We've promised three station halls and a hotel chain a guide robot that rolls up to visitors, answers spoken questions and shows them web pages. They want to try it with real visitors, so the first units have to be out in people's hands soon, and after that I expect about 40 a year. It carries our touch computer upright at its chest: 362 x 598 x 20 mm, 4.9 kg, 19 V, with VESA 100 holes centred 130 mm above its middle. Wheelchair users must reach it, so nothing to touch above 1.4 m. It also has a head with a face display that turns at least 40 degrees each way towards whoever is talking.

The service gates are 600 mm clear and it has to roll through them. Keep it under 1.75 m tall, and under 65 kg so that two people can lift it into a van. Floors are indoor stone, with 5 mm sills, ramps up to 10 degrees and some open stair heads, which it must never drive down. It should keep up with a stroller, 0.75 m/s or more. People will lean on the screen: when it stands on a level floor, 100 N at either end of the glass must not tip it over. It needs a stop button that halts everything that moves, and one person must be able to push it aside with a dead battery. It runs 6 hours on a charge at 80 W average, from 24 V.

Each one should cost us no more than 8,000 euros, parts and labour. The builder is a small sheet-metal and machine shop with two fitters. There's no money for hard moulds, and no lifting gear on site, so a battery or a wheel drive has to come out without stripping the robot.

## Design

**What the hall asks of it**

Two demands pull against each other. The gate allows 600 mm, and a visitor may push with 100 N near the top of the glass. I make the base 546 mm square, which leaves 27 mm each side in the gate. With the glass leaning back 14 degrees and its middle at 936 mm, its top edge is at about 1,226 mm, within a wheelchair user's reach. The push acts 1,175 mm up: 97 N x 1.175 m - 24 N x 0.28 m = 107 N m about the rear wheels. That is the load case that shapes the base.

**A narrow base that people lean on**

I budgeted 50 kg; the pieces add up to an estimated 57.0 kg (559 N), with the centre of gravity about 361 mm up and 11 mm ahead of the middle. An 8 mm steel base plate and a battery on the lowest deck keep it that low.

Driving wheels at the back with castors in front would be simpler. But a 165 mm wheel inside the shell touches the floor at best about 186 mm behind the middle, and 559 N x 0.197 m = 110 N m leaves only 2 N m over the push, which is 108 N m there. So the driven wheels sit in the middle, where the robot turns on the spot, with a castor near each corner.

Swivel castors lose too. With 30 mm of trail they need 67 mm of swing inside the shell, and the contact can end up 170 mm from the middle: 559 N x 0.175 m = 98 N m. Double omni wheels in fixed forks stay 225 mm out whichever way the robot last ran. Tilted by 1 degree, it still holds 559 N x 0.23 m = 129 N m.

**Springs to drive, bolts to stand**

With six wheels on the floor, the driven pair must follow it. At the foot or crest of a 10 degree ramp they move 225 mm x tan 5° = 19.7 mm, so I give them 22 mm each way. Each wheel's carrier slides on two 12 mm posts in linear ball bearings. Two springs of 43 N and the drive's own weight press each tyre down with about 120 N.

Those springs also help a visitor push the robot over. Left free, it would rock back until the travel is used up: 22 mm in 225 is 5.6 degrees, or about 120 mm at the top of the glass. So a solenoid's bolt stands 4 mm under each carrier and stops the rocking at 1 degree. A spring shoots the bolt and current draws it, so a power cut shoots it too, except astride a ramp's foot, where the carrier blocks it.

On the brakes' relay alone the bolts would be drawn whenever the robot rolls, and 50 N at the shoulder would then lift two castors. So they have a relay of their own, in the same case and fed through the brakes' relay. It draws them only to cross sills and ramp feet, and wherever the robot has lost its place: a ramp's foot met with the bolts out would lift the driven wheels off the floor, and leave it without drive or brakes. Setting the brakes always cuts the bolts' current too.

**Ramps, sills and stair heads**

On the ramp each wheel needs 559 N x sin 10° x 0.0825 m / 2 = 4.0 N m. A 0.23 N m motor through a 30:1 planetary gearbox at 80% gives 5.5 N m, and 100 rpm gives 0.86 m/s. The spring-applied brake holds 0.2 x 30 = 6 N m. The wheel runs in two 6804 bearings of its own, so the gearbox carries no weight.

The front castors carry about 173 N. Lifting their 75 mm wheels over a 5 mm sill takes 173 x tan 30° = 100 N; at a friction of 0.5 the tyres give 120 N.

From full speed the robot runs 70 mm during an 80 ms delay and 175 mm braking, 245 mm in all. The floor sensors look 320 mm ahead of the front castors and 280 mm behind the rear ones. The front pair hides behind the computer's lower corners.

**Holding the computer**

The VESA holes sit high. A push near the bottom of the glass would put 100 N x 0.376 m = 38 N m into the bracket, so a padded rest backs the lower end through an opening in the shell. Two channels of 3 mm aluminium, 90 mm deep, carry the chest through the waist. A push at the top bends them with about 55 N m at their feet. Braces take this from the channels' flanges into the uprights: 55 N m / 0.09 m = 610 N, over four M5 screws.

The hands clip over the computer's edges, so the arms never move. Motors there would add cost and do nothing; each arm is two flat aluminium cores under printed covers.

**The head and its leads**

A 1.5 N m servo turns the neck through a 2:1 belt, rated at 1 N m. Taking the whole 1.9 kg of head and neck at 100 mm radius, reaching 90 degrees a second in 0.1 s needs 0.3 N m. The range is 45 degrees each way, with pins that meet 5 degrees further on. The servo turns 180 of its 200 degrees.

Three leads pass down the hollow spindle with their head-end plugs on. The largest, 10.4 x 5.8 mm, is 11.9 mm corner to corner and clears the 13.5 mm bush.

**Forty sets of pieces a year**

Hard moulds are ruled out, and laid-up glass fibre costs hours of hand work. The four big shells are vacuum formed in ABS, 4 mm nominal, which asks for tapering walls and soft corners. Chest, head, arm covers and waist ring are sintered in PA12 and painted, so bosses and speaker ducts come free. The frame is laser-cut and bent, mostly 3 mm aluminium above and steel below, with pressed-in nuts so that one fitter can work from one side. Turning and milling are kept mostly to shafts, standoffs, hubs and bearing seats.

**Power and wiring**

A 24 V, 20 Ah pack would hold 480 Wh, which is 6.0 hours at 80 W with no reserve for ageing. So I take 25 Ah: 600 Wh when new, and still 480 Wh at 80%. The pack is 130 mm wide and 96 mm high, and on its way out its strap passes 10 mm under the cross panel. The power units sit outside the uprights and leave the middle to the battery. Motor leads hang in loops that follow the suspension. The stop button drops the drive relay and the neck servo's supply, which also sets the brakes. A pull handle at the back frees both brakes by cable, without power.

**Putting it together, and getting back in**

Base plate, castors, deck and uprights go together on trestles, and the drives come up from below. The band, skirt and hip shell are lowered over the frame before the chest box, which is wider than the waist. Neck, head, computer, chest back and arms follow; battery and hatch go in last.

Four screws open the hatch. Two more and a plug free the battery. With the robot lifted on to trestles, a drive drops out after four screws, two plugs and the brake cable, with the shells on.

**Check against the brief**

- Gate: met, 546 mm against 600. Height: met, about 1,550 mm against 1,750. Touch height: met, about 1,226 mm against 1,400.
- Mass: met by estimate, 57 kg against 65; to be weighed.
- Push on the glass: met by calculation, 129 against 107 N m, or 112 at its very edge. I expect it to slide back on its braked tyres at 85 to 96 N; to be tested. So it must never wait with its back to a stair head.
- Speed: met on open floor, 0.86 m/s against 0.75. Head: met, 45 degrees against 40.
- Ramps: travel, torque and brakes suffice. Grip needs a friction of about 0.46, to be tested on wet stone; with less, the tyres need a softer compound. The controller takes it down at 0.3 m/s, and never parks it astride a ramp's foot, where the bolts can't pass under the carriers.
- Sills: to be tested. Stair heads: met by calculation on the level at a friction of 0.5, 280 against 245 mm; to be tested on wet stone. At a friction of 0.2 it would need 70 + 440 = 510 mm from full speed. So the controller keeps it to 0.4 m/s in reverse, near the stair heads marked on its map, and wherever it has lost its place: it then stops in 32 + 95 = 127 mm. How surely it keeps its place is to be tested in each hall; unless that proves certain, the front sensors must look more than 510 mm ahead.
- Running time: met, 7.5 hours when new and 6.0 with the pack aged to 80%.
- Stop button: met, it cuts both wheel drives and the neck. Pushing by hand: an estimated 25 N, to be tested.
- Battery and drive access: met, though two people must lift the robot on to trestles for a drive.
- Cost: not costed. Formed shells, the sheet frame and fixed arms serve it, but parts and hours must be priced against the 8,000 euros before release.
- Computer: met, on its VESA 100 holes, with 5 A at 19 V for its 2.7 A. Speech: it has a microphone and two loudspeakers, to be tested in a noisy hall.
- First units soon: not shown; forming tools and bought parts still need delivery dates.

The main open hazard is sideways. With the bolts drawn, (559 - 241) N x 0.19 m = 60 N m, or 50 N at the shoulder, lifts two castors. That is so at sills and ramp feet, wherever it has lost its place, and at a ramp's crest, where the carriers ride too high for the bolts to help; elsewhere 559 N x 0.186 m = 104 N m, or 86 N, holds it. The controller starts across these places only when the side sonars find nobody within 1 m, but someone who steps up during the crossing can still tip it. Against that, an anti-roll bar that makes both carriers rise and fall together has to be worked out. Echoes from walls and gate posts on its map don't count, or it could never cross a sill in a gate. Whether worn tyres keep their grip on the halls' floors with the bolts out is to be tested. There is also no contact bumper, only ultrasonic sensing, so that need is missed. Soft contact edges across the front and back of the band must drop the drive relay, and the sonars must slow it for anyone in its way until it can stop within their give. From 0.15 m/s, at a friction of 0.2, that takes 12 + 13 = 25 mm. An edge with so much give that bends round the band's corners, its mounting and a way for its leads have still to be worked out. The sides stay bare for the gate, so the controller lets it turn only when the side sonars find nobody within 0.5 m. The hip seam is sanded flush before painting, since formed walls vary.

The contact edges and the anti-roll bar aren't in the model below yet, nor is the controller's program with the rules above, and I'm holding its release for all three and for the costing.

design.py (build123d, millimetres) builds the pieces and their assembly, and ends with product, the parts list, where each made piece names the folder of its shop programs. Its other words: bodies: what moves as one, the first standing still; joins: how the copies of a body hold; joints: a tree, each at 0 in the pose drawn; stops: copies that meet at the end of a range; couples: gears, screws, belts and cables; rolls: how it runs on the floor; springs: their two ends; cables: drawn only; order: each copy with the way it comes from, and how far; show: about six seconds of the product at work; along: threaded on before the wire is fixed; yearly: how many are made in a year; spec: the ratings, loads, sizes and flows of such a product; drives: what moves each axis. Part 1 of 4:

FILE: design.py
"""Reception guide robot with a chest computer. It faces -y; +x is its left."""

import functools
import math
from bisect import bisect
from itertools import accumulate

from build123d import *


UP, DOWN, LEFT, RIGHT, BACK, FRONT = (0, 0, 1), (0, 0, -1), (1, 0, 0), (-1, 0, 0), (0, 1, 0), (0, -1, 0)
BOTH = (1, -1)
ON_BASE = (Align.CENTER, Align.CENTER, Align.MIN)
CLEAR = {2: 2.4, 3: 3.4, 4: 4.5, 5: 5.5, 6: 6.6}  # ISO 273 clearance holes
PITCH = {2: 0.4, 3: 0.5, 4: 0.7, 5: 0.8, 6: 1.0}  # ISO 261 coarse threads
CLINCH_HOLE = {3: 4.2, 4: 5.4, 5: 6.4}  # self-clinching nuts and standoffs
LEAD_IN, BEARING_PRESS, BARB = 0.5, 0.02, 0.4

# Body shells. Rows are height, half width, front, back and corner radius.
BAND = [(46, 273, -273, 273, 100), (208, 269.5, -269.5, 269.5, 96.5)]
TRUNK = [(208, 269.5, -269.5, 269.5, 96.5), (230, 268, -268, 268, 97), (300, 263, -263, 260, 100), (400, 249, -248, 245, 105),
         (500, 222, -228, 224, 107), (600, 186, -206, 200, 104), (650, 167, -197, 186, 97), (700, 150, -171, 172, 93),
         (800, 120, -113, 149, 84), (900, 100, -61, 134, 74), (1000, 91, -26, 125, 69)]
CHEST = [(1000, 91, -26, 125, 69), (1060, 109, -24, 130, 68), (1130, 134, -21, 133, 62), (1200, 137, -16, 125, 56),
         (1236, 131, -4, 114, 50), (1256, 116, 8, 107, 46), (1272, 92, 19, 104, 40), (1284, 52, 26, 102, 36)]
FORMED_WALL, PRINTED_WALL, SEAM_GAP, SECTION_PITCH = 4, 2.5, 0.3, 22
BAND_Z, SKIRT_Z, HIP_Z, WAIST_Z, CHEST_Z, COLLAR_Z = BAND[0][0], TRUNK[0][0], 600, 975, CHEST[0][0], 1305
JOGGLE_Z, JOGGLE_TOP, JOGGLE = 198, 224, FORMED_WALL + 0.6  # lap of the band inside the skirt; both its faces lie on their tools
TRIM_Z, TRIM_H, TRIM_T = 197, 25, 1.5
LAP_SCREW_Z, LAP_TAB_AT, LAP_TAB_W, LAP_SCREW_OFF = 216, 100, 40, 10
STRIP_L, STRIP_H, STRIP_T = 110, 26, 2  # lap strips at the hip seam
SPIGOT_H, WAIST_GAP = 8, 0.8  # waist ring
SONAR_Z, SONAR_PITCH, SONAR_HOLE, SONAR_RIM = 157, 147, 22, 25
SONAR_L, SONAR_PLUG_H = 30, 12
LAMP_AT, LAMP_HOLE = 112, 6
HATCH_Y, HATCH_GAP, HATCH_TOP_GAP = 180, 0.8, 1.2  # the skirt's back, from its rear corners, is the service hatch
HATCH_BAR, HATCH_BOLT_X, HATCH_BOLT_Z, HATCH_BAR_GLUE, TRIM_PORT_D = (140, 44, 7), 55, 588, 0.3, 8
VENT_Z, VENT_D, VENT_PITCH, VENT_GRID = 500, 6, 14, (11, 3)
HOOK_X, HOOK_W, HOOK_H, HOOK_LIP, HOOK_T, HOOK_PLAY = 45, 30, 24, 5, 3, 1.6  # the hatch hangs on the band by two hooks
SWITCH_HOLE, SOCKET_HOLE, PANEL_UP, PANEL_TAB_UP, PANEL_PORT_D = 20, 16, 32, 50, 30  # on the rear tabs of the deck, above their screws
LIGHT_Z, LIGHT_H, LIGHT_T = 76, 8, 2.5
PARTING_Y, COLLAR_D = 52, 68
BOSS_D, BOSS_BORE, BOSS_FLOOR = 13, 9, 3
CHEST_BOSSES = [(112, 1150), (78, 1030)]
STOP_Z, STOP_Y, STOP_HOLE, STOP_PAD = 1150, 135, 22.3, 46  # 22 mm panel cut-out of IEC 60947-5
STOP_PANEL = 6  # solid between the stop button's collar and its nut
MIC_AT, MIC_D, MIC_PORT = (-92, 30, 1263), 10, 7
LEAD_PORT, LEAD_PORT_D, JACK_X, MIC_LEAD_X = (-74, 7), 11, -118, -93
SPEAKER_AT, SPEAKER_TURN, SPEAKER_DIP = (94, 19, 1082), 60, 17  # in the chest's front corners, facing out past the computer
SPEAKER_D, SPEAKER_DEPTH, SPEAKER_HOLE, SPEAKER_EARS, SPEAKER_BOSS_D, SLOT_W, SLOT_PITCH, GRILLE_SLOTS = 45, 18, 40, 27, 9, 3.5, 7, 5

# Chest computer, measured from the middle of its glass.
SCREEN_Y, SCREEN_Z, SCREEN_LEAN = -116, 936, 14
SCREEN_W, SCREEN_H, SCREEN_T, SCREEN_R, GLASS_T = 362, 598, 20, 9, 3
PANEL_W, PANEL_H = 299, 532
PILOT_LAMP_AT, PILOT_LAMP_D = (-168, -268), 3.5
VESA, VESA_UP, VESA_PLATE = 100, 130, 118  # VESA 100, four M4
# Sockets in the back, within a finger's reach of its edges: their places, and the nose of each one's plug
PORTS = {"Supply plug": ([(150, 85)], (5.5, 5.5)), "USB plug": ([(128, 85), (106, 85)], (12, 4.5)), "Video plug": ([(84, 85)], (14, 4.5)), "Audio plug": ([(MIC_LEAD_X, 270)], (3.5, 3.5))}
PORT_DEPTH, PLUG_H, PLUG_TAIL, PLUG_GRIP = 9, 10, 15, 0.02
SONAR_NOSE, MOTOR_NOSE, BATTERY_NOSE, LATCH_NOSE = (10, 5, 6), (18, 6, 6), (22, 12, 12), (7, 4, 6)  # keyed plugs: width, thickness and depth
LEDGE_H, LEDGE_TOP, LEDGE_FOOT = 7, 91, 101
WINDOW_GAP, WINDOW_HALF, WINDOW_H, WINDOW_R = 2, 150, 135, 9  # opening in the hip shell behind the computer
MOUNT_T, MOUNT_HALF, CHEEK_H, CHEEK_DEPTH, CHEEK_SCREW_DEPTH, CHEEK_SCREW_PITCH = 2.5, 64, 60, 49, 40, 40

# Arms
SHOULDER_Y, SHOULDER_Z, ELBOW_Z = PARTING_Y, 1210, 936
SOCKET_X, SOCKET_D, SOCKET_ROOT_X, SOCKET_ROOT_D = 140, 77, 85, 108
SHOULDER_X, SHOULDER_D, SHOULDER_CROWN, SHOULDER_EDGE, SHOULDER_RING = (141, 197), 87, 5, 3, (63, 3)
ELBOW_X, ELBOW_D, ELBOW_EDGE, ELBOW_RING = (161, 212), 49, 1.5, (38, 2.5)
UPPER_ARM = [(936, 185, 42), (965, 184, 49), (1008, 181, 54), (1060, 177, 51), (1115, 172, 48), (1160, 169, 49), (1200, 168, 48)]  # height, x, diameter
ARM_SEAM_X, ARM_SEAM_OUTER, ARM_SEAM_INNER = 179, 1100, 1045
FOREARM = [(0, 185, 41), (35, 184, 43), (80, 181, 39), (120, 178, 34), (150, 177, 33)]  # distance from the elbow, x, diameter
HAND_UP, HAND_H, HAND_X, HAND_BLOCK_X, HAND_LIP, HAND_DEPTH, PAD_T = -18, 40, (152, 190), 163, 4.5, 40, 1
FOREARM_SEAM_X, FOREARM_SEAM_W, FOREARM_SEAM_DEPTH = 184, 0.8, 0.6  # the seam along the forearm's top
FOREARM_LIP = 15  # under the elbow's drum the forearm's rim ends square, this far from the axis
WRIST_R, HAND_SLIT, HAND_SLIT_DEPTH = 4, (2, 24, 1.5), 24
CORE_X, CORE_T, CORE_W, FOREARM_CORE_W, CORE_PLAY = 178, 8, 24, 16, 0.25
SHOULDER_BOLT_OFF, ELBOW_BOLT_OFF, HAND_BOLT_IN, CORE_IN_HAND = 7, 6, 8, 15
SLEEVE_D = {4: 6, 5: 8}  # steel sleeves in the shells, so that the bolts clamp metal only
SHAFT_D, SHAFT_FLANGE_D, SHAFT_FLANGE_T, SHAFT_PCD, SHAFT_THREAD = 26, 54, 5, 40, 14
SHOULDER_RIB_Z, ELBOW_RIB_Z, FOREARM_RIBS = 1108, 1033, (40, 116)
CAP_T, CAP_LIP, RING_SQUEEZE, PRY_SLOT = 5, (0.6, 0.8), 0.1, (7, 2)  # the rings' grooves, and a slot behind each cap for a blade

# Head. Rows are depth behind the face, width, height, and how far the middle drops.
FACE_Y, HEAD_Z, NECK_Y = 19, 1429, 64
HEAD = [(10, 190, 240, 0), (30, 190, 234, 1), (55, 188, 221, 3), (80, 183, 201, 5), (105, 172, 175, 6), (130, 152, 143, 6), (152, 123, 109, 6), (168, 85, 71, 6), (177, 36, 29, 6)]
HEAD_SEAM, HEAD_W, HEAD_H, _ = HEAD[0]
FACE_CROWN, FACE_CORNER, FACE_EDGE = 175, 50, 4
MASK, MASK_T, SEAL_W, SEAL_SQUEEZE = (146, 209, 149, 35), 2, 3, 0.35  # width, height, crown and corner radius
DISPLAY_W, DISPLAY_H, DISPLAY_BODY, DISPLAY_DROP = 126, 160, (134, 172, 5), 3.5
DISPLAY_SKIN, DISPLAY_DEPTH = 1.5, 3.7  # the bezel runs on in front of the display's rim
CAMERA_UP, CAMERA_WINDOW_D, LENS_D = 92, 20, 14
HEAD_PLATE_Y, HEAD_PLATE_T, HEAD_PLATE_BEND, HEAD_FOOT_W, HEAD_PLATE_WINDOW, CAMERA_PORT_D = 34, 5, 7.5, 50, (60, 90, 10), 14
SNAP_BUSH_D, SNAP_BUSH_BORE = 16, 13.5  # guards the head's cables where they enter the spindle
# The head's leads end in plugs that pass the spindle and its bush: place on the face, depth behind it, nose and height
DISPLAY_BOARD = (54, 80, 6)
DISPLAY_BACK, CAMERA_BACK = DISPLAY_DEPTH + DISPLAY_BODY[2] + DISPLAY_BOARD[2], HEAD_PLATE_Y - FACE_Y
HEAD_PLUGS = {"Display video plug": ((-10, -10), DISPLAY_BACK, (6.4, 2.8, 6), 18), "Display supply plug": ((10, -20), DISPLAY_BACK, (3.5, 3.5, 8), 16),
              "Camera plug": ((0, CAMERA_UP - 2), CAMERA_BACK, (5, 2.5, 4), 8)}
FACE_BOSS, DOME_BOSS, DISPLAY_BOSS, CAMERA_BOSS = (77, 42), (58, 22), (42, 52), 12

# Scarf: place, width, height and twist of its sections
SCARF_BAND = [(1262, 136, 110, 0), (1276, 162, 132, 7), (1290, 158, 128, 14), (1300, 132, 110, 21), (1305, 96, 92, 26)]
SCARF_KNOT, SCARF_ROSETTE = (-27, 1270), [(22, 92, 44, 0), (8, 126, 58, 9), (-8, 132, 62, 18), (-20, 96, 48, 28), (-26, 40, 24, 38)]
SCARF_END = [(-8, -8, 1268, 20, 30, 0), (22, -2, 1264, 42, 62, 10), (54, 0, 1256, 44, 56, 20), (82, 0, 1247, 34, 42, 30), (98, 2, 1243, 16, 22, 36)]

# Chassis
WHEEL_D, WHEEL_W, WHEEL_X, RIM_D, RIM_T, WEB_T, TYRE_BORE = 165, 40, 220, 125, 5, 8, 122
AXLE_Z = WHEEL_D / 2
PLATE_T, PLATE_HALF, PLATE_R, PLATE_BEND, WING_Y = 8, 262, 89, 10, 92
TUNNEL_X, TUNNEL_HALF, TUNNEL_Z, TUNNEL_PORT_X, BASE_VENTS = 148, 50, 150, 105, (75, 125, 56)  # vents: pitch, y and diameter
VENT_EDGE = 0.5  # chamfer on both rims of the vents, which hands, the latches' leads and the Bowden cables meet
# The castors are omni wheels in fixed forks: they stand as far out as the band allows, and stay there whichever way the robot last ran.
CASTOR_AT, CASTOR_D, CASTOR_W = (190, 225), 75, 31
CASTOR_H, CASTOR_PLATE, CASTOR_HOLES, CASTOR_T, ROLLERS, ROLLER_D, ROLLER_L = 100, (68, 42), (54, 28), 2.5, 6, 15, 22
# Four drop sensors watch the floor off the corners, 295 to each side and 50 outside the tyres: 320 before the front castors, and 280 behind the rear ones.
# From 0.86 m/s the robot stops in about 245: 70 for 80 ms of delay, and 175 at a friction of 0.5.
DROP_R, DROP_TURN, DROP_EYE, DROP_DIP, DROP_W, DROP_EARS, DROP_PORT_D = 52, 20, (7, 24), 30, 20, 15, 28  # the rear pair, under the deck's corners
FRONT_DROP, FRONT_DROP_AT, FRONT_DROP_TURN, FRONT_DROP_TILT, FRONT_DROP_BOLTS = (16, 32, 9), (168, -276), 10, 17, 6  # the front pair, behind the computer's lower corners
CARRIER_X, CARRIER_L, CARRIER_H, CARRIER_LIP, CARRIER_CORNER, CARRIER_THREAD = (160, 196), 160, 51, 2, 1, 10
POST_Y, POST_D, POST_PLAY, ROD_THREAD, POST_SPIGOT_D, POST_SPIGOT_L, POST_SPIGOT_PLAY = 62, 12, 0.04, 16, 9, 4, 0.03
TRAVEL, BUMP_T = 22, 3  # the foot and the crest of a 10 degree ramp take 19.7 of the travel
# Except over sills and ramp feet, and where the robot has lost its place, a bolt stands under each carrier, so that the springs can't push the body over: it rocks by 1 degree at most, and then its whole
# weight holds it, with 129 N m against the 107 of a guest who leans on the top of the glass. The gap allows for 2 of tyre wear and 2 of floor and tolerances.
LATCH, LATCH_GAP, LATCH_BOLT_D, LATCH_REACH, LATCH_STROKE, LATCH_BOLTS, LATCH_PLUG_H = (22, 42, 24), 4, 8, 8, 10, (9, 20), 12
RELEASE_AT, RELEASE, RELEASE_UP, RELEASE_EARS, RELEASE_STROKE = (98, 215), (24, 50, 44), 32, 19, 12  # a pull handle in the band's back frees both brakes without power
RELEASE_ROD_D, RELEASE_ROD_L, RELEASE_GRIP, RELEASE_PORT_D, BOWDEN_PITCH = 6, 46, (9, 32), 50, 12
LEVER_R, LEVER_T, LEVER_SWING, LEVER_LUGS = 35, 3, 20, 24  # the brake's hand-release lever, and the lugs for its cable
BUSH_D, BUSH_FLANGE, BUSH_FLANGE_T, BUSH_PCD, BUSH_SEAT_T, BUSH_THREAD = 21, 32, 6, 32, 2, 12  # linear ball bearing LMK12LUU
STIRRUP_T, STIRRUP_HALF, STIRRUP_END, STIRRUP_EARS, STIRRUP_BOLTS, BRIDGE_T, BRIDGE_W = 5, 84, 126, (58, 24), (19, 114), 6, 28
SPRING_D, SPRING_WIRE, SPRING_COILS, SPRING_FREE, SPRING_L = 22, 1.8, 14, 112, 66  # 43 N each: with its own weight a wheel presses 120 N, and 84 at the ramp's foot
WHEEL_BEARING, NECK_BEARING = (20, 32, 7, 23.8), (25, 37, 7, 28.8)  # 6804 and 6805: bore, outside, width, inner ring
WHEEL_SPACER_L, LIP_BORE, CIRCLIP_T, CIRCLIP_GROOVE = 13, 29, 1.2, (19, 1.3)  # DIN 471 for 20
AXLE_FLANGE_D, AXLE_FLANGE_T, AXLE_SHOULDER_D, AXLE_SPIGOT_D, AXLE_RELIEF_D, HUB_PCD = 56, 6, 23, 24, 17, 42
MOTOR_D, MOTOR_SHAFT, MOTOR_PILOT, MOTOR_PCD, KEY, KEYWAY_DEPTH = 45, 12, 25, 35, (4, 16), 1.8  # DIN 6885 key
MOTOR_CAN_D, MOTOR_LENGTHS = 57, (56, 56, 26, 12)  # gearbox, motor, brake and encoder
MOTOR_PLATE_T, MOTOR_PLATE_W, MOTOR_BOLTS = 4, 80, (33, 13)
STANDOFF_D, STANDOFFS = 14, [(228, 108), (65, 222)]  # four more stand under the ends of the uprights
BATTERY, BATTERY_Y, BATTERY_PORT, TRAY_T, STRAP_W, STRAP_BOLT_Y, BATTERY_PAD_T = (130, 240, 96), -80, (39, 45), 1.5, 40, 134, 6
TRAY_L, TRAY_LIP, TRAY_END_W, STRAP_L, PAD_SQUEEZE, TRAY_BOLTS, TRAY_TAIL = 220, 18, 100, 290, 2, (36, 165), 185
TRAY_HANDLE, TRAY_HANDLE_H, CATCH_D, CATCH_H, BATTERY_PLUG_H = (74, 20), 40, 8, 2, 22

# Frame
SHEET, DECK_Z, DECK_HALF, DECK_R, MID_DECK_Z, COLUMN_TOP, NECK_PLATE_Z = 3, 196, 252, 85, 574, 1117, 1238
COLUMN_X, COLUMN_Y, COLUMN_DEPTH, COLUMN_END_W, COLUMN_FOOT_R, COLUMN_BOLT_X, COLUMN_FOOT_BOLTS = 50, 57, 90, 72, 10, 33, (65, 26)
UPRIGHT_X, UPRIGHT_Y, UPRIGHT_FOOT, UPRIGHT_HEAD, FLANGE_W = 110, COLUMN_Y, 160, 85, 28
BOX_X, BOX_DEPTH, HARNESS_HOLE = 95, 86, 44
DECK_VENTS, UPRIGHT_HOLES = (70, 160, 50), [(60, 75, HARNESS_HOLE), (55, 190, 64), (45, 290, 44)]  # places and diameters
NOTCH_W, NOTCH_AT, BUS_AT, CLIP_AT = 44, 228, 241, 55  # a notch in the deck's edge over each sonar, and the bus that runs from one to the next
BOLT_EDGE, UPRIGHT_HEAD_BOLT_X = 20, 92
CROSS_Z, CROSS_H, CROSS_FLANGE, CROSS_HOLES, CROSS_HOLE_D = 445, 210, (-18, 12), (48, 50), 70
BRACE_HALF, BRACE_FOOT, BRACE_H, BRACE_BOLTS_UP = 107, 32, 72, (26, 60)
COLUMN_HOLES, COLUMN_HOLE_PITCH, COLUMN_HOLE_D = 4, 90, 40
MOUNT_Z, MOUNT_H, MOUNT_REACH, MOUNT_BOLT_PITCH, MOUNT_PORT_Z = 1053, 66, 80, 40, 1044
REST_Z, REST_W, REST_FOOT, REST_UP, REST_LIP, REST_PAD, REST_SQUEEZE = 673, 86, 12, -205, 26, (80, 16, 2), 0.3
REST_BAR, REST_KEY_D, LEAD_CLIPS = (356, 26), 12, (-38, (440, 330))  # the rest's cross bar for the front drop sensors, and the clips for their lead on the right upright
SPEAKER_PANEL_Z, SPEAKER_PANEL_H, SPEAKER_PANEL_BOSS_X, SPEAKER_BOLT_PITCH = 1151, 58, 77, 30
BOARD, BOARD_HOLES, BOARD_R, BOARD_LIFT = (120, 70, 1.6), (55, 30), 3, 9
BOARD_PLUGS = {"supply": (-44, 26), "USB": (-22, 26), "chest": (0, 26), "stop": (20, 26), "light": (40, 26), "front drop": (52, 14), "rear drop": (52, 3), "charger": (52, -10),
               "sonars": (-42, -26), "right encoder": (-22, -26), "driver": (-2, -26), "left encoder": (19, -26), "relay": (38, -26), "battery": (-19, -16),
               "brakes": (22, -16), "release": (52, -20)}
CHEST_BOARD, CHEST_BOARD_HOLES = (42, 118, 1.6), (16, 54)
CHEST_PLUGS = {"left speaker": (10, 33), "right speaker": (-10, 33), "audio": (10, 23), "microphone": (-11, 23),
               "servo": (11, -23), "display": (-11, -23), "base": (0, -53)}
# The electrics lie outside the uprights, driver, relays and fuses on the left, converters and controller on the right, and leave the middle to the battery
BAY_X, BOARD_Y = 184, 28
GROMMET_HOLE, GROMMETS = 30, [(side * BAY_X, 110) for side in BOTH]
# Units on the deck: place, turn, body, and the distance of their screws from the middle
UNITS = {"Motor driver": ((BAY_X, -15), 90, (100, 66, 28), 57), "Drive relay": ((BAY_X, 68), 0, (44, 30, 32), 29), "Terminal block": ((BAY_X, 149), 0, (64, 26, 18), 39),
         "Fuse holder": ((BAY_X, 189), 0, (66, 20, 24), 39), "Converter 19 V": ((-BAY_X, -75), 0, (58, 74, 32), 36), "Converter 12 V": ((-BAY_X, -150), 0, (44, 56, 22), 29),
         "Charge diode": ((-BAY_X, 187), 0, (30, 20, 16), 22), "Brake relay": ((BAY_X, -130), 0, (54, 26, 26), 34)}
EAR_T = 3

# Neck
HOUSING_D, HOUSING_H, HOUSING_BORE, HOUSING_LIP, HOUSING_FLANGE_D, HOUSING_FLANGE_T, HOUSING_PCD = 54, 39, 33, 10, 72, 5, 62
SPINDLE_Z, SPINDLE_TOP, SPINDLE_D, SPINDLE_BORE, SPINDLE_NECK_D, SPINDLE_THREAD, SPINDLE_PCD = 1219, 1336, 28, 18, 38, 9, 29
PIN_D, PIN_L, PIN_R, PIN_TURN, PAN = 5, 16, 22, 63, 45  # the pins meet 5 degrees past the range
BELT_Z, BELT_W, BELT_T, NECK_TEETH, SERVO_TEETH, SERVO_X = 1221.5, 6, 1, 80, 40, 54.5  # GT2 belt of 232
SERVO, SERVO_OFFSET, SERVO_EARS, SERVO_SHELF_Z, SERVO_BRACKET_T, SERVO_BRACKET_Y = (40, 20, 38), 10, (24, 5), 1202, 3, 25
SERVO_FOOT, SERVO_BOLTS_X, SERVO_BOLTS_Y, SET_SCREW_Z, PAN_PIN_UP = 21, (46, 68), 38, 1233, 5.5


def seat(point, way):
    """A place whose z axis points the given way: for a screw, where its head bears."""
    return Location(Plane(origin=point, z_dir=way))


def corners(x, y):
    return [(i * x, j * y) for i in BOTH for j in BOTH]


def round_about(at, pcd):
    """Four places on a pitch circle, at 45 degrees."""
    return [at * Rot(0, 0, 45 + 90 * k) * Pos(pcd / 2, 0, 0) for k in range(4)]


def eased(rows, at):
    """The sizes at one height, on smooth curves through the rows that never overshoot them."""
    rates = [[(v - u) / (b[0] - a[0]) for u, v in zip(a, b)] for a, b in zip(rows, rows[1:])]
    slopes = [rates[0], *([2 * p * q / (p + q) if p * q > 0 else 0 for p, q in zip(a, b)] for a, b in zip(rates, rates[1:])), rates[-1]]
    k = min(max(bisect([row[0] for row in rows], at) - 1, 0), len(rows) - 2)
    h = rows[k + 1][0] - rows[k][0]
    t = (at - rows[k][0]) / h
    return [(1 + 2 * t) * (1 - t) ** 2 * a + t * (1 - t) ** 2 * h * p + t * t * (3 - 2 * t) * b + t * t * (t - 1) * h * q
            for a, b, p, q in zip(rows[k], rows[k + 1], slopes[k], slopes[k + 1])][1:]


def on_wall(rows, side, along, z, inset=0.0):
    """A place on the flat of a shell, looking out of it. Sides 0 to 3 are front, left, back and right."""
    here, above = (abs(eased(rows, h)[(1, 0, 2, 0)[side]]) for h in (z, z + 0.1))
    plane = Plane(origin=(along, -here, z), x_dir=LEFT, z_dir=(0, -1, (here - above) / 0.1))
    return Rot(0, 0, 90 * side) * Location(plane) * Pos(0, 0, -inset)


# Heights and places that follow from the sizes
WING_TOP, DECK_TOP, MID_DECK_TOP, NECK_PLATE_TOP = CASTOR_H + PLATE_T, DECK_Z + SHEET, MID_DECK_Z + SHEET, NECK_PLATE_Z + SHEET
POST_X, CARRIER_W = sum(CARRIER_X) / 2, CARRIER_X[1] - CARRIER_X[0]
CARRIER_TOP, FLOOR_TOP = AXLE_Z + CARRIER_H / 2, AXLE_Z - CARRIER_H / 2 - TRAVEL - BUMP_T
SPRING_Z = CARRIER_TOP + BUSH_FLANGE_T
BRIDGE_Z = SPRING_Z + SPRING_L
OUTER_BEARING_X = CARRIER_X[1] - CARRIER_LIP - WHEEL_BEARING[2]
INNER_BEARING_X = OUTER_BEARING_X - WHEEL_SPACER_L - WHEEL_BEARING[2]
AXLE_X, MOTOR_X, RIM_X = CARRIER_X[0] + 2, CARRIER_X[0] - MOTOR_PLATE_T, WHEEL_X - WHEEL_W / 2
AXLE_FLANGE_X = CARRIER_X[1] + 2
WEB_X = AXLE_FLANGE_X + AXLE_FLANGE_T
BATTERY_Z = DECK_TOP + TRAY_T
COLUMN_FRONT, COLUMN_BACK, BOX_FRONT = COLUMN_Y - COLUMN_DEPTH / 2, COLUMN_Y + COLUMN_DEPTH / 2, COLUMN_Y - BOX_DEPTH / 2
SPEAKER_PANEL_Y = BOX_FRONT - 2 * SHEET
NECK_SPACER_L = HOUSING_H - HOUSING_LIP - 2 * NECK_BEARING[2]
HOUSING_TOP = NECK_PLATE_TOP + HOUSING_H
NECK_PULLEY_R, SERVO_PULLEY_R = (teeth / math.pi - 0.25 for teeth in (NECK_TEETH, SERVO_TEETH))

SCREEN = Pos(0, SCREEN_Y, SCREEN_Z) * Rot(90 - SCREEN_LEAN, 0, 0)
FACE = Pos(0, FACE_Y, HEAD_Z) * Rot(90, 0, 0)
DRIVES = [Pos(0, 0, AXLE_Z) * Rot(0, 0, turn) for turn in (0, 180)]
ACROSS = Rot(0, 90, 0)
CASTORS = [Pos(x, y, 0) for x, y in corners(*CASTOR_AT)]
POSTS = [(side * POST_X, side * j * POST_Y) for side in BOTH for j in BOTH]
BUSHES = [Pos(x, y, CARRIER_TOP) for x, y in POSTS]
STIRRUPS, BRIDGES = ([Pos(side * POST_X, 0, z) for side in BOTH] for z in (FLOOR_TOP - STIRRUP_T, BRIDGE_Z))
LATCHES = [Pos(side * POST_X, STIRRUP_HALF + STIRRUP_T, AXLE_Z - CARRIER_H / 2 - LATCH_GAP - LATCH_BOLT_D / 2) for side in BOTH]
LATCH_PORTS, LATCH_PORT_D = [at * seat((0, 0, 0), BACK) for at in LATCHES], LATCH_BOLT_D + 0.5
LATCH_SOCKET = Pos(0, LATCH[1], 0) * Rot(-90, 0, 0)
RELEASE_FOOT = Pos(*RELEASE_AT, WING_TOP)
RELEASE_AXIS = RELEASE_FOOT * Pos(0, 0, RELEASE_UP) * Rot(-90, 0, 0)
RELEASE_PORT = on_wall(BAND, 2, -RELEASE_AT[0], WING_TOP + RELEASE_UP)
LEVER_AT = Pos(0, 0, LEVER_T + 2 - sum(MOTOR_LENGTHS[:3]))
BAND_CORNER = BAND[0][1] - BAND[0][4]
REAR_CORNERS = [Pos(side * BAND_CORNER, BAND_CORNER, 0) * Rot(0, 0, 180 - side * DROP_TURN) for side in BOTH]
DROP_SENSORS = [corner * Pos(0, -DROP_R, DECK_Z) for corner in REAR_CORNERS]
DROP_PORT_Z = round(DECK_Z - DROP_EYE[1] - (BAND[1][4] - DROP_R - DROP_EYE[0]) * math.tan(math.radians(DROP_DIP)))
DROP_PORTS = [corner * Pos(0, BAND_CORNER, 0) * on_wall(BAND, 0, 0, DROP_PORT_Z) for corner in REAR_CORNERS]
REST_BACK = SCREEN * Pos(0, 0, REST_SQUEEZE - SCREEN_T - REST_PAD[2] - SHEET)
FRONT_DROP_SENSORS = [REST_BACK * Pos(side * FRONT_DROP_AT[0], FRONT_DROP_AT[1], 0) * Rot(0, 0, side * FRONT_DROP_TURN) for side in BOTH]
STANDOFF_AT = [point for x, y in STANDOFFS for point in corners(x, y)]
FOOT_BOLT_X = UPRIGHT_X + FLANGE_W / 2 + 1
UPRIGHT_ENDS = [(x, UPRIGHT_Y + y) for x, y in corners(FOOT_BOLT_X, UPRIGHT_FOOT - BOLT_EDGE)]
BASE_PLATE, DECK, MID_DECK = Pos(0, 0, CASTOR_H), Pos(0, 0, DECK_Z), Pos(0, UPRIGHT_Y, MID_DECK_Z)
TUNNEL_PORTS = [Pos(side * TUNNEL_PORT_X, 0, TUNNEL_Z) for side in BOTH]
TRAY, STRAP = Pos(0, BATTERY_Y, DECK_TOP), Pos(0, BATTERY_Y, BATTERY_Z)
BATTERY_SOCKET = Pos(BATTERY_PORT[0], BATTERY[1] / 2, BATTERY_PORT[1]) * Rot(-90, 0, 0)
MOTOR_SOCKET = Pos(-MOTOR_CAN_D / 2 - 1, 0, -sum(MOTOR_LENGTHS[:2]) - MOTOR_LENGTHS[2] / 2) * Rot(0, -90, 0) * Rot(0, 0, 90)
UNIT_AT = {name: Pos(*at, DECK_TOP) * Rot(0, 0, turn) for name, (at, turn, _, _) in UNITS.items()}
BOARD_AT = Pos(-BAY_X, BOARD_Y, DECK_TOP + BOARD_LIFT) * Rot(0, 0, 90)
UPRIGHTS = [Pos(0, UPRIGHT_Y, DECK_TOP) * Rot(0, 0, turn) * Pos(UPRIGHT_X, 0, 0) for turn in (0, 180)]
UPRIGHT_PORTS = [seat((side * (UPRIGHT_X - SHEET), UPRIGHT_Y + UPRIGHT_HOLES[0][0], DECK_TOP + UPRIGHT_HOLES[0][1]), (side, 0, 0)) for side in BOTH]
CROSS_PANEL = Pos(0, UPRIGHT_Y, CROSS_Z)
BRACES = [Pos(0, COLUMN_Y, MID_DECK_TOP) * Rot(0, 0, turn) * Pos(0, COLUMN_DEPTH / 2, 0) for turn in (0, 180)]
COLUMNS = [Pos(0, COLUMN_Y, MID_DECK_TOP) * Rot(0, 0, turn) * Pos(COLUMN_X, 0, 0) for turn in (0, 180)]
MOUNT, TIE, BRACKET = Pos(0, COLUMN_FRONT, MOUNT_Z), Pos(0, COLUMN_BACK, MOUNT_Z), SCREEN * Pos(0, VESA_UP, -SCREEN_T)
REST, REST_PAD_AT = Pos(0, COLUMN_FRONT, REST_Z), SCREEN * Pos(0, REST_UP - REST_LIP + REST_PAD[1] / 2 + 2, REST_SQUEEZE - SCREEN_T - REST_PAD[2])
BOX, NECK_PLATE, SPEAKER_PANEL = Pos(0, COLUMN_Y, COLUMN_TOP), Pos(0, COLUMN_Y, NECK_PLATE_Z), Pos(0, SPEAKER_PANEL_Y, SPEAKER_PANEL_Z)
CHEST_BOARD_AT = SPEAKER_PANEL * Pos(0, SHEET + BOARD_LIFT, 0) * Rot(-90, 0, 0) * Rot(0, 0, 90)
NECK = Pos(0, NECK_Y, 0)
HOUSING, SPINDLE, HEAD_PLATE = NECK * Pos(0, 0, NECK_PLATE_TOP), NECK * Pos(0, 0, SPINDLE_Z), NECK * Pos(0, 0, SPINDLE_TOP)
SERVO_AT = Pos(SERVO_X - SERVO_OFFSET, NECK_Y, SERVO_SHELF_Z)
SHAFTS = [Pos(0, SHOULDER_Y, SHOULDER_Z) * Rot(0, 0, turn) * Pos(BOX_X, 0, 0) * ACROSS for turn in (0, 180)]
SHOULDER, ELBOW, HAND = Pos(0, SHOULDER_Y, SHOULDER_Z), Pos(0, SHOULDER_Y, ELBOW_Z), SCREEN * Pos(0, HAND_UP, 0)
WRIST = (HAND * Pos(0, 0, -HAND_DEPTH)).position
FOREARM_L = (WRIST - ELBOW.position).length
FOREARM_AT = Location(Plane(origin=ELBOW.position, x_dir=LEFT, z_dir=WRIST - ELBOW.position))
SONAR_STATIONS = [(side, k * SONAR_PITCH) for side in range(4) for k in ((-1, 0, 1), (-1, 1))[side % 2]]
SONARS = [on_wall(BAND, side, along, SONAR_Z) for side, along in SONAR_STATIONS]
SONAR_SOCKET = Pos(0, SONAR_HOLE / 2 - 5, 6 - SONAR_L) * Rot(-90, 0, 0)
CLIPS = [Rot(0, 0, 90 * side) * Pos(j * CLIP_AT, -BUS_AT, DECK_TOP) for side in range(4) for j in BOTH]
UPRIGHT_CLIPS = [Pos(-UPRIGHT_X, LEAD_CLIPS[0], z) * Rot(0, -90, 0) for z in LEAD_CLIPS[1]]
LAMPS = [on_wall(BAND, side, LAMP_AT, SONAR_Z) for side in (0, 3)]
STRIPS = [on_wall(TRUNK, side, 0, HIP_Z, FORMED_WALL + 0.15) for side in (0, 1, 3)]
HATCH_BAR_AT = on_wall(TRUNK, 2, 0, HIP_Z, FORMED_WALL + HATCH_BAR_GLUE)
VENTS = [on_wall(TRUNK, 2, (i - VENT_GRID[0] // 2) * VENT_PITCH, VENT_Z + j * VENT_PITCH) for i in range(VENT_GRID[0]) for j in range(VENT_GRID[1])]
SOCKET_AT, SWITCH_AT = (on_wall(TRUNK, 2, side * LAP_TAB_AT, LAP_SCREW_Z, JOGGLE + FORMED_WALL) * Pos(0, PANEL_UP, 0) for side in BOTH)
PANEL_PORTS = [at * Pos(0, 0, JOGGLE + FORMED_WALL) for at in (SWITCH_AT, SOCKET_AT)]
HOOKS = [on_wall(TRUNK, 2, side * HOOK_X, JOGGLE_TOP + 1 + HOOK_H / 2, FORMED_WALL + HATCH_BAR_GLUE) * Pos(0, -HOOK_H / 2, 0) for side in BOTH]
STOP_AT, MIC = seat((0, STOP_Y, STOP_Z), BACK), seat(MIC_AT, (-0.45, -0.6, 0.66))
SPEAKERS = [Pos(side * SPEAKER_AT[0], *SPEAKER_AT[1:]) * Rot(0, 0, side * SPEAKER_TURN) * Rot(90 + SPEAKER_DIP, 0, 0) for side in BOTH]
PORT_AT = {kind: [Pos(x, y, -SCREEN_T) * Rot(0, 180, 180 * (kind == "Audio plug")) for x, y in places] for kind, (places, _) in PORTS.items()}
HEAD_SOCKETS = {kind: Pos(*at, -depth) * Rot(0, 180, 0) for kind, (at, depth, _, _) in HEAD_PLUGS.items()}
STOP_PINS = [HOUSING * Rot(0, 0, side * PIN_TURN) * Pos(0, PIN_R, HOUSING_H - PIN_L / 2) for side in BOTH]
PAN_PIN = seat((0, NECK_Y + SPINDLE_BORE / 2, HOUSING_TOP + PAN_PIN_UP), BACK)
TAB_SCREWS = [(side, j * LAP_TAB_AT) for side in range(4) for j in BOTH]
HEAD_PLATE_FRONT = FACE * Pos(0, 0, FACE_Y - HEAD_PLATE_Y)
HEAD_PLATE_BACK = HEAD_PLATE_FRONT * Pos(0, 0, -HEAD_PLATE_T) * Rot(0, 180, 0)

# Every screw, by what it holds
SEATS = {
    "castors": [seat((at.position.X + x, at.position.Y + y, CASTOR_H - CASTOR_T), DOWN) for at in CASTORS for x, y in corners(CASTOR_HOLES[0] / 2, CASTOR_HOLES[1] / 2)],
    "stirrups": [seat((side * POST_X + x, y, CASTOR_H - STIRRUP_T), DOWN) for side in BOTH for x, y in corners(*STIRRUP_BOLTS)],
    "post feet": [seat((x, y, FLOOR_TOP - STIRRUP_T), DOWN) for x, y in POSTS],
    "post heads": [seat((x, y, BRIDGE_Z + BRIDGE_T), UP) for x, y in POSTS],
    "bushes": [at for bush in BUSHES for at in round_about(bush * Pos(0, 0, BUSH_SEAT_T), BUSH_PCD)],
    "standoff feet": [seat((x, y, CASTOR_H), DOWN) for x, y in STANDOFF_AT + UPRIGHT_ENDS],
    "latches": [at * seat((side * LATCH_BOLTS[0], EAR_T, LATCH_BOLTS[1]), BACK) for at in LATCHES for side in BOTH],
    "release": [RELEASE_FOOT * Pos(side * RELEASE_EARS, 0, EAR_T) for side in BOTH],
    "front drop sensors": [at * seat((0, side * FRONT_DROP_BOLTS, -FRONT_DROP[2]), DOWN) for at in FRONT_DROP_SENSORS for side in BOTH],
    "drop sensors": [at * seat((side * DROP_EARS, 0, -EAR_T), DOWN) for at in DROP_SENSORS for side in BOTH],
    "deck": [seat((x, y, DECK_TOP), UP) for x, y in STANDOFF_AT],
    "gearboxes": [at for drive in DRIVES for at in round_about(drive * Pos(CARRIER_X[0], 0, 0) * ACROSS, MOTOR_PCD)],
    "motor plates": [drive * seat((MOTOR_X, y, z), RIGHT) for drive in DRIVES for y, z in corners(*MOTOR_BOLTS)],
    "hubs": [at for drive in DRIVES for at in round_about(drive * Pos(WEB_X + WEB_T, 0, 0) * ACROSS, HUB_PCD)],
    "strap": [seat((x, BATTERY_Y + y, BATTERY_Z + TRAY_T), UP) for x, y in corners(STRAP_W / 4, STRAP_BOLT_Y)],
    "catches": [seat((side * TRAY_BOLTS[0], BATTERY_Y - STRAP_BOLT_Y, DECK_TOP + CATCH_H), UP) for side in BOTH],
    "tray": [seat((side * TRAY_BOLTS[0], BATTERY_Y + TRAY_BOLTS[1], BATTERY_Z), UP) for side in BOTH],
    "units": [UNIT_AT[name] * Pos(side * ear, 0, EAR_T) for name, (_, _, _, ear) in UNITS.items() for side in BOTH],
    "board": [BOARD_AT * Pos(x, y, BOARD[2]) for x, y in corners(*BOARD_HOLES)],
    "upright ends": [seat((x, y, DECK_TOP + SHEET), UP) for x, y in UPRIGHT_ENDS],
    "upright feet": [seat((side * FOOT_BOLT_X, UPRIGHT_Y, DECK_TOP + SHEET), UP) for side in BOTH],
    "cross panel": [seat((x, UPRIGHT_Y, CROSS_Z + z), (x, 0, 0)) for x, z in corners(UPRIGHT_X, CROSS_H / 2 - BOLT_EDGE)],
    "braces": [seat((x, COLUMN_Y + y, MID_DECK_TOP + z), (0, y, 0)) for x, y in corners(COLUMN_BOLT_X, COLUMN_DEPTH / 2 + SHEET) for z in BRACE_BOLTS_UP],
    "mid deck": [seat((x, UPRIGHT_Y + y, MID_DECK_TOP + SHEET), UP) for x, y in corners(UPRIGHT_HEAD_BOLT_X, UPRIGHT_HEAD - BOLT_EDGE)],
    "column feet": [seat((x, COLUMN_Y + y, MID_DECK_TOP + SHEET), UP) for x, y in corners(*COLUMN_FOOT_BOLTS)],
    "chest box": [seat((x, COLUMN_Y + y, COLUMN_TOP + SHEET), UP) for x, y in corners(*COLUMN_FOOT_BOLTS)],
    "mount": [seat((x, COLUMN_FRONT - MOUNT_T, MOUNT_Z + z), FRONT) for x, z in corners(COLUMN_BOLT_X, MOUNT_BOLT_PITCH / 2)],
    "rest": [seat((side * COLUMN_BOLT_X, COLUMN_FRONT - SHEET, REST_Z), FRONT) for side in BOTH],
    "tie": [seat((x, COLUMN_BACK + SHEET, MOUNT_Z + z), BACK) for x, z in corners(COLUMN_BOLT_X, MOUNT_BOLT_PITCH / 2)],
    "chest board": [CHEST_BOARD_AT * Pos(x, y, CHEST_BOARD[2]) for x, y in corners(*CHEST_BOARD_HOLES)],
    "speaker panel": [seat((x, BOX_FRONT + FLANGE_W / 2, SPEAKER_PANEL_Z + z), (x, 0, 0)) for x, z in corners(BOX_X + SHEET, SPEAKER_BOLT_PITCH / 2)],
    "speakers": [at * seat((0, side * SPEAKER_EARS, -EAR_T), DOWN) for at in SPEAKERS for side in BOTH],
    "shafts": [at for shaft in SHAFTS for at in round_about(shaft * Pos(0, 0, SHAFT_FLANGE_T), SHAFT_PCD)],
    "housing": round_about(HOUSING * Pos(0, 0, HOUSING_FLANGE_T), HOUSING_PCD),
    "neck pulley": [NECK * Rot(0, 0, turn) * seat((0, NECK_BEARING[0] / 2 + 5, SET_SCREW_Z), BACK) for turn in (0, 90)],
    "servo": [SERVO_AT * seat((x, y, EAR_T), UP) for x, y in corners(*SERVO_EARS)],
    "servo pulley": [seat((SERVO_X, NECK_Y, BELT_Z + BELT_W + 1.5), UP)],
    "servo bracket": [seat((x, SERVO_BOLTS_Y, NECK_PLATE_TOP), UP) for x in SERVO_BOLTS_X],
    "head plate": round_about(HEAD_PLATE * Pos(0, 0, HEAD_PLATE_T), SPINDLE_PCD),
    "display": [HEAD_PLATE_BACK * Pos(x, y, 0) for x, y in corners(*DISPLAY_BOSS)],
    "camera": [HEAD_PLATE_BACK * Pos(side * CAMERA_BOSS, CAMERA_UP, 0) for side in BOTH],
    "face": [HEAD_PLATE_BACK * Pos(x, y, 0) for x, y in corners(*FACE_BOSS)],
    "dome": [HEAD_PLATE_BACK * Pos(x, y, BOSS_FLOOR) for x, y in corners(*DOME_BOSS)],
    "band": [on_wall(TRUNK, side, along - LAP_SCREW_OFF, LAP_SCREW_Z, JOGGLE) for side, along in TAB_SCREWS],
    "skirt": [on_wall(TRUNK, side, along + LAP_SCREW_OFF, LAP_SCREW_Z) for side, along in TAB_SCREWS if side != 2],
    "hatch foot": [on_wall(TRUNK, side, along + LAP_SCREW_OFF, LAP_SCREW_Z) for side, along in TAB_SCREWS if side == 2],
    "hatch top": [on_wall(TRUNK, 2, side * HATCH_BOLT_X, HATCH_BOLT_Z) for side in BOTH],
    "chest front": [*(seat((side * SPEAKER_PANEL_BOSS_X, SPEAKER_PANEL_Y - BOSS_FLOOR, SPEAKER_PANEL_Z), FRONT) for side in BOTH),
                    seat((0, COLUMN_FRONT - MOUNT_T - BOSS_FLOOR, MOUNT_Z + MOUNT_BOLT_PITCH / 2), FRONT)],
    "chest back": [seat((side * x, PARTING_Y + BOSS_FLOOR, z), BACK) for x, z in CHEST_BOSSES for side in BOTH],
    "VESA": [BRACKET * seat((x, y, -MOUNT_T), DOWN) for x, y in corners(VESA / 2, VESA / 2)],
    "cheeks": [BRACKET * seat((x, y, SCREEN_T - CHEEK_SCREW_DEPTH), (x, 0, 0)) for x, y in corners(MOUNT_HALF + MOUNT_T + 0.1, CHEEK_SCREW_PITCH / 2)],
    "shoulders": [SHOULDER * seat((x, 0, z), (x, 0, 0)) for x, z in corners(CORE_X + CORE_T + PRINTED_WALL, SHOULDER_BOLT_OFF)],
    "elbows": [ELBOW * seat((x, 0, z), (x, 0, 0)) for x, z in corners(CORE_X + CORE_T + PRINTED_WALL, ELBOW_BOLT_OFF)],
    "hands": [FOREARM_AT * seat((side * HAND_BLOCK_X, 0, FOREARM_L + HAND_BOLT_IN), (-side, 0, 0)) for side in BOTH],
}


# Features that many pieces share

def local(at, places):
    """The places as the piece that stands at 'at' sees them."""
    return [at.inverse() * place for place in places]


def holes(places, d, depth=14.0, start=-1.0):
    """Round holes along the places' axes, from 'start' under each place down to 'depth'."""
    with Locations(*(place * Pos(0, 0, -depth) for place in places)):
        Cylinder(d / 2, depth - start, align=ON_BASE, mode=Mode.SUBTRACT)


def vents(pitch, y, d, top):
    """Three holes in a row through a level plate."""
    holes([Pos(k * pitch, y, top) for k in (-1, 0, 1)], d)


def tapped(places, d, depth):
    """Blind tapped holes: the thread, then the tap drill three pitches further, and its point."""
    core, end = d - PITCH[d], depth + 3 * PITCH[d]
    with Locations(*places):
        add(revolved((0, 1), (d / 2, 1), (d / 2, -depth), (core / 2, -depth), (core / 2, -end), (0, -end - 0.3 * core)), mode=Mode.SUBTRACT)


def countersunk(places, d, depth):
    """Holes for ISO 10642 heads."""
    head, shank = 1.12 * d, CLEAR[d] / 2
    with Locations(*places):
        add(revolved((0, 2), (head, 2), (head, 0), (shank, shank - head), (shank, -depth), (0, -depth)), mode=Mode.SUBTRACT)


def revolved(*profile):
    """A round body from its radii and heights."""
    with BuildPart() as body:
        with BuildSketch(Plane.XZ):
            Polygon(*profile, align=None)
        revolve(axis=Axis.Z)
    return body.part


def rims(part, *which):
    """The circular edges about z with these diameters and heights."""
    return [edge for edge in part.edges().filter_by(GeomType.CIRCLE)
            if any(abs(2 * edge.radius - d) < 0.01 and (edge.arc_center - Vector(0, 0, z)).length < 0.01 for d, z in which)]


def folded(plane, t, *path, radius=None):
    """The section of a sheet whose middle follows the path; the inside radius is one thickness, unless given."""
    radius = radius or t
    points = [Vector(*point) for point in path]
    normals = [(b - a).normalized().cross(Vector(0, 0, -1)) for a, b in zip(points, points[1:])]
    mitres = [(m + n) * (t / 2 / (1 + m.dot(n))) for m, n in zip([normals[0], *normals], [*normals, normals[-1]])]
    with BuildSketch(plane) as section:
        Polygon(*(p + m for p, m in zip(points, mitres)), *(p - m for p, m in zip(points[::-1], mitres[::-1])), align=None)
        for point, mitre, before, after in zip(points[1:], mitres[1:], normals, normals[1:]):
            inward = math.copysign(1, before.cross(after).Z)
            fillet(section.vertices().sort_by_distance(point + mitre * inward)[0], radius)
            fillet(section.vertices().sort_by_distance(point - mitre * inward)[0], radius + t)
    return section.sketch

# Chassis

def make_base_plate(edge=VENT_EDGE):
    """Two wings for the castors, and a tunnel over the motors between them; the drives go in from below, at the tunnel's ends."""
    t, rise, root = PLATE_T, TUNNEL_Z - CASTOR_H, WING_Y - 10
    with BuildPart() as plate:
        half = [(TUNNEL_HALF + t / 2, rise + t / 2), (TUNNEL_HALF + t / 2, t / 2), (root + 1, t / 2)]
        extrude(folded(Plane.YZ, t, *((-y, z) for y, z in half[::-1]), *half, radius=PLATE_BEND), amount=TUNNEL_X, both=True)
        with BuildSketch():
            RectangleRounded(2 * PLATE_HALF, 2 * PLATE_HALF, PLATE_R)
            Rectangle(2 * PLATE_HALF, 2 * root, mode=Mode.SUBTRACT)
            with Locations(*((side * (TUNNEL_X + PLATE_HALF / 2), 0) for side in BOTH)):
                RectangleRounded(PLATE_HALF, 2 * WING_Y, 5, mode=Mode.SUBTRACT)
        extrude(amount=t)
        vents(*BASE_VENTS, t)
        if edge:
            chamfer(plate.edges(Select.LAST).filter_by(GeomType.CIRCLE), edge)
        holes(local(BASE_PLATE, [at * Pos(0, 0, t) for at in TUNNEL_PORTS]), GROMMET_HOLE)
        holes(local(BASE_PLATE, SEATS["castors"] + SEATS["stirrups"]), 6)
        holes(local(BASE_PLATE, SEATS["release"]), 4)
        holes(local(BASE_PLATE, SEATS["standoff feet"]), CLEAR[6])
    return plate.part


def make_stirrup():
    """Carries a whole drive; four screws, two plugs and the brake's cable free that downward, with the shells left on. Its rear leg takes the load on the latch's bolt."""
    t, height = STIRRUP_T, CASTOR_H - FLOOR_TOP + STIRRUP_T
    with BuildPart() as stirrup:
        half = [(STIRRUP_HALF + t / 2, t / 2), (STIRRUP_HALF + t / 2, height - t / 2), (STIRRUP_END, height - t / 2)]
        extrude(folded(Plane.YZ, t, *((-y, z) for y, z in half[::-1]), *half), amount=CARRIER_W / 2, both=True)
        with BuildSketch(Plane.XY.offset(height - t)):
            with Locations(*((0, side * (STIRRUP_END - STIRRUP_EARS[1] / 2)) for side in BOTH)):
                RectangleRounded(*STIRRUP_EARS, 5)
        extrude(amount=t)
        holes(local(STIRRUPS[0], SEATS["stirrups"][:4]), CLEAR[6])
        holes(local(STIRRUPS[0], LATCH_PORTS[:1]), LATCH_PORT_D, t + 1)
        holes(local(STIRRUPS[0], SEATS["latches"][:2]), 4, EAR_T + t + 1)
        holes(local(STIRRUPS[0], SEATS["post feet"][:2]), POST_SPIGOT_D)  # H7, for the posts' spigots
    return stirrup.part


def make_bridge():
    """Keeps the posts parallel, and takes the springs' thrust."""
    with BuildPart() as bridge:
        with BuildSketch():
            SlotCenterToCenter(2 * POST_Y, BRIDGE_W, rotation=90)
        extrude(amount=BRIDGE_T)
        holes(local(BRIDGES[0], SEATS["post heads"][:2]), POST_SPIGOT_D)  # H7, for the posts' spigots
    return bridge.part


def make_guide_post():
    d, spigot, length = POST_D - POST_PLAY, POST_SPIGOT_D - POST_SPIGOT_PLAY, BRIDGE_Z - FLOOR_TOP
    low, high = -POST_SPIGOT_L, length + POST_SPIGOT_L
    with BuildPart() as post:
        Cylinder(d / 2, length, align=ON_BASE)
        with Locations((0, 0, low)):
            Cylinder(spigot / 2, high - low, align=ON_BASE)
        chamfer(rims(post, (d, 0), (d, length), (spigot, low), (spigot, high)), 0.3)
        tapped([seat((0, 0, low), DOWN), Pos(0, 0, high)], 6, ROD_THREAD)
    return post.part


def make_standoff():
    length = DECK_Z - WING_TOP
    with BuildPart() as standoff:
        Cylinder(STANDOFF_D / 2, length, align=ON_BASE)
        chamfer(rims(standoff, (STANDOFF_D, 0), (STANDOFF_D, length)), LEAD_IN)
        tapped([seat((0, 0, 0), DOWN), Pos(0, 0, length)], 6, ROD_THREAD)
    return standoff.part


def make_wheel_carrier():
    """Its z axis is the axle; the motor side lies on z = 0."""
    width, outside = CARRIER_W, WHEEL_BEARING[1] - BEARING_PRESS
    bushes = [seat((-CARRIER_H / 2, side * POST_Y, width / 2), RIGHT) for side in BOTH]
    with BuildPart() as carrier:
        Box(CARRIER_H, CARRIER_L, width, align=ON_BASE)
        chamfer(carrier.edges().filter_by(Axis.Z), CARRIER_CORNER)
        holes([seat((0, 0, 0), DOWN)], outside, width - CARRIER_LIP)  # seat of two 6804 bearings
        holes([Pos(0, 0, width)], LIP_BORE, width)
        chamfer(rims(carrier, (outside, 0)), LEAD_IN)
        holes(bushes, BUSH_D, CARRIER_H + 1)  # H7 seats of two LMK12LUU
        chamfer([edge for edge in carrier.faces().sort_by(Axis.X)[0].edges().filter_by(GeomType.CIRCLE)], LEAD_IN)
        tapped([at for bush in bushes for at in round_about(bush, BUSH_PCD)], 4, BUSH_THREAD)
        tapped([seat((z, y, 0), DOWN) for y, z in corners(*MOTOR_BOLTS)], 4, CARRIER_THREAD)
    return carrier.part


def make_suspension_spring():
    with BuildPart() as spring:
        Cylinder(SPRING_D / 2, SPRING_L, align=ON_BASE)
        Hole(SPRING_D / 2 - SPRING_WIRE)
    return spring.part


def make_axle():
    """A flanged sleeve that carries the wheel; the gearbox only turns it, by its key."""
    shoulder, flange, face = (x - AXLE_X for x in (OUTER_BEARING_X + WHEEL_BEARING[2], AXLE_FLANGE_X, WEB_X))
    end, groove = face + WEB_T - 2, INNER_BEARING_X - AXLE_X - CIRCLIP_GROOVE[1]
    with BuildPart() as axle:
        for d, z0, z1 in ((WHEEL_BEARING[0], 0, shoulder), (AXLE_SHOULDER_D, shoulder, flange), (AXLE_FLANGE_D, flange, face), (AXLE_SPIGOT_D - 0.04, face, end)):
            with Locations((0, 0, z0)):
                Cylinder(d / 2, z1 - z0, align=ON_BASE)
        with Locations((0, 0, groove)):
            add(ring(WHEEL_BEARING[0] + 2, CIRCLIP_GROOVE[0], CIRCLIP_GROOVE[1]), mode=Mode.SUBTRACT)
        Hole(MOTOR_SHAFT / 2)
        holes([Pos(0, 0, end)], AXLE_RELIEF_D, end - flange)
        chamfer(rims(axle, (WHEEL_BEARING[0], 0), (MOTOR_SHAFT, 0), (AXLE_SPIGOT_D - 0.04, end), (AXLE_FLANGE_D, flange), (AXLE_FLANGE_D, face)), LEAD_IN)
        Box(MOTOR_SHAFT / 2 + KEYWAY_DEPTH, KEY[0], end, align=(Align.MIN, Align.CENTER, Align.MIN), mode=Mode.SUBTRACT)  # DIN 6885 keyway
        holes(round_about(Pos(0, 0, face), HUB_PCD), 5, AXLE_FLANGE_T + 0.5)
    return axle.part


def ring(outside, bore, height, edge=0.0):
    with BuildPart() as part:
        Cylinder(outside / 2, height, align=ON_BASE)
        Hole(bore / 2)
        if edge:
            chamfer(part.edges().filter_by(GeomType.CIRCLE), edge)
    return part.part


def make_axle_spacer():
    return ring(AXLE_SHOULDER_D, WHEEL_BEARING[0] + 0.2, WHEEL_SPACER_L, 0.2)


def make_bearing_retainer():
    return ring(WHEEL_BEARING[1] - 0.1, LIP_BORE, INNER_BEARING_X - CARRIER_X[0], 0.2)


def make_motor_plate():
    at = DRIVES[0] * Pos(MOTOR_X, 0, 0) * ACROSS
    with BuildPart() as plate:
        with BuildSketch():
            RectangleRounded(MOTOR_D, MOTOR_PLATE_W, 5)
            Circle(MOTOR_PILOT / 2 + 0.1, mode=Mode.SUBTRACT)
        extrude(amount=MOTOR_PLATE_T)
        countersunk(local(at, SEATS["gearboxes"][:4]), 4, MOTOR_PLATE_T + 1)
        holes(local(at, SEATS["motor plates"][:4]), CLEAR[4])
    return plate.part


def make_wheel_hub():
    web, pocket = WEB_X - RIM_X, RIM_D - 2 * RIM_T
    with BuildPart() as hub:
        Cylinder(RIM_D / 2, WHEEL_W, align=ON_BASE)
        holes([seat((0, 0, 0), DOWN)], pocket, web)
        holes([Pos(0, 0, WHEEL_W)], pocket, WHEEL_W - web - WEB_T)
        Hole(AXLE_SPIGOT_D / 2)
        chamfer(rims(hub, (RIM_D, 0), (RIM_D, WHEEL_W), (pocket, 0), (pocket, WHEEL_W), (AXLE_SPIGOT_D, web)), LEAD_IN)
        holes(round_about(Pos(0, 0, web + WEB_T), HUB_PCD), CLEAR[5], WEB_T + 1)
    return hub.part


def make_battery_tray():
    """Slides in through the hatch with its pack: the nose forks go under two catches, and two screws hold the tail."""
    t, side, gap = TRAY_T, BATTERY[0] / 2 + 0.5 + TRAY_T / 2, CATCH_D + 0.6
    nose = -STRAP_L / 2
    with BuildPart() as tray:
        extrude(folded(Plane.XZ, t, (-side, TRAY_LIP), (-side, t / 2), (side, t / 2), (side, TRAY_LIP)), amount=TRAY_L / 2, both=True)
        extrude(folded(Plane.YZ, t, (nose, t / 2), (TRAY_TAIL, t / 2), (TRAY_TAIL, TRAY_HANDLE_H)), amount=TRAY_END_W / 2, both=True)
        fillet(tray.edges().filter_by(Axis.Y).group_by(Axis.Z)[-1], 6)
        with BuildSketch():
            with Locations(*((x * TRAY_BOLTS[0], 0) for x in BOTH)):
                Polygon((gap / 2, -STRAP_BOLT_Y), (-gap / 2, -STRAP_BOLT_Y), (-gap / 2, nose + 6), (-gap, nose), (gap, nose), (gap / 2, nose + 6), align=None)
        extrude(amount=t, mode=Mode.SUBTRACT)
        holes(local(TRAY, SEATS["catches"]), gap)
        with BuildSketch(Plane.XZ.offset(-TRAY_TAIL)):
            with Locations((0, TRAY_HANDLE_H / 2 + t)):
                SlotOverall(*TRAY_HANDLE)
        extrude(amount=t, both=True, mode=Mode.SUBTRACT)
        holes(local(TRAY, SEATS["strap"]), 5)  # self-clinching M5 studs
        holes(local(TRAY, SEATS["tray"]), CLEAR[5])
    return tray.part


def make_battery_strap():
    t = TRAY_T
    side, top = BATTERY[1] / 2 + t, BATTERY[2] + BATTERY_PAD_T - PAD_SQUEEZE + t / 2
    with BuildPart() as strap:
        half = [(side, top), (side, t / 2), (STRAP_L / 2, t / 2)]
        extrude(folded(Plane.YZ, t, *((-y, z) for y, z in half[::-1]), *half), amount=STRAP_W / 2, both=True)
        holes(local(STRAP, SEATS["strap"]), CLEAR[5])
    return strap.part


def make_battery_pad():
    with BuildPart() as pad:
        with BuildSketch():
            RectangleRounded(STRAP_W, TRAY_L, 3)
        extrude(amount=BATTERY_PAD_T)
    return pad.part


# Frame

def deck_tab(side):
    """A tab that leans with the band's lap, drawn at the front; the rear ones rise to carry the switch and the socket."""
    t, up = SHEET, PANEL_TAB_UP if side == 2 else JOGGLE_TOP - LAP_SCREW_Z
    wall = Rot(0, 0, -90 * side) * on_wall(TRUNK, side, 0, LAP_SCREW_Z, JOGGLE + FORMED_WALL + t / 2)
    low, high = wall.position, (wall * Pos(0, up, 0)).position
    root = low.Y - (high.Y - low.Y) / (high.Z - low.Z) * (low.Z - DECK_Z - t / 2)
    with BuildPart() as tab:
        extrude(folded(Plane.YZ, t, (1 - DECK_HALF, t / 2), (root, t / 2), (high.Y, high.Z - DECK_Z)), amount=LAP_TAB_W / 2, both=True)
    return tab.part
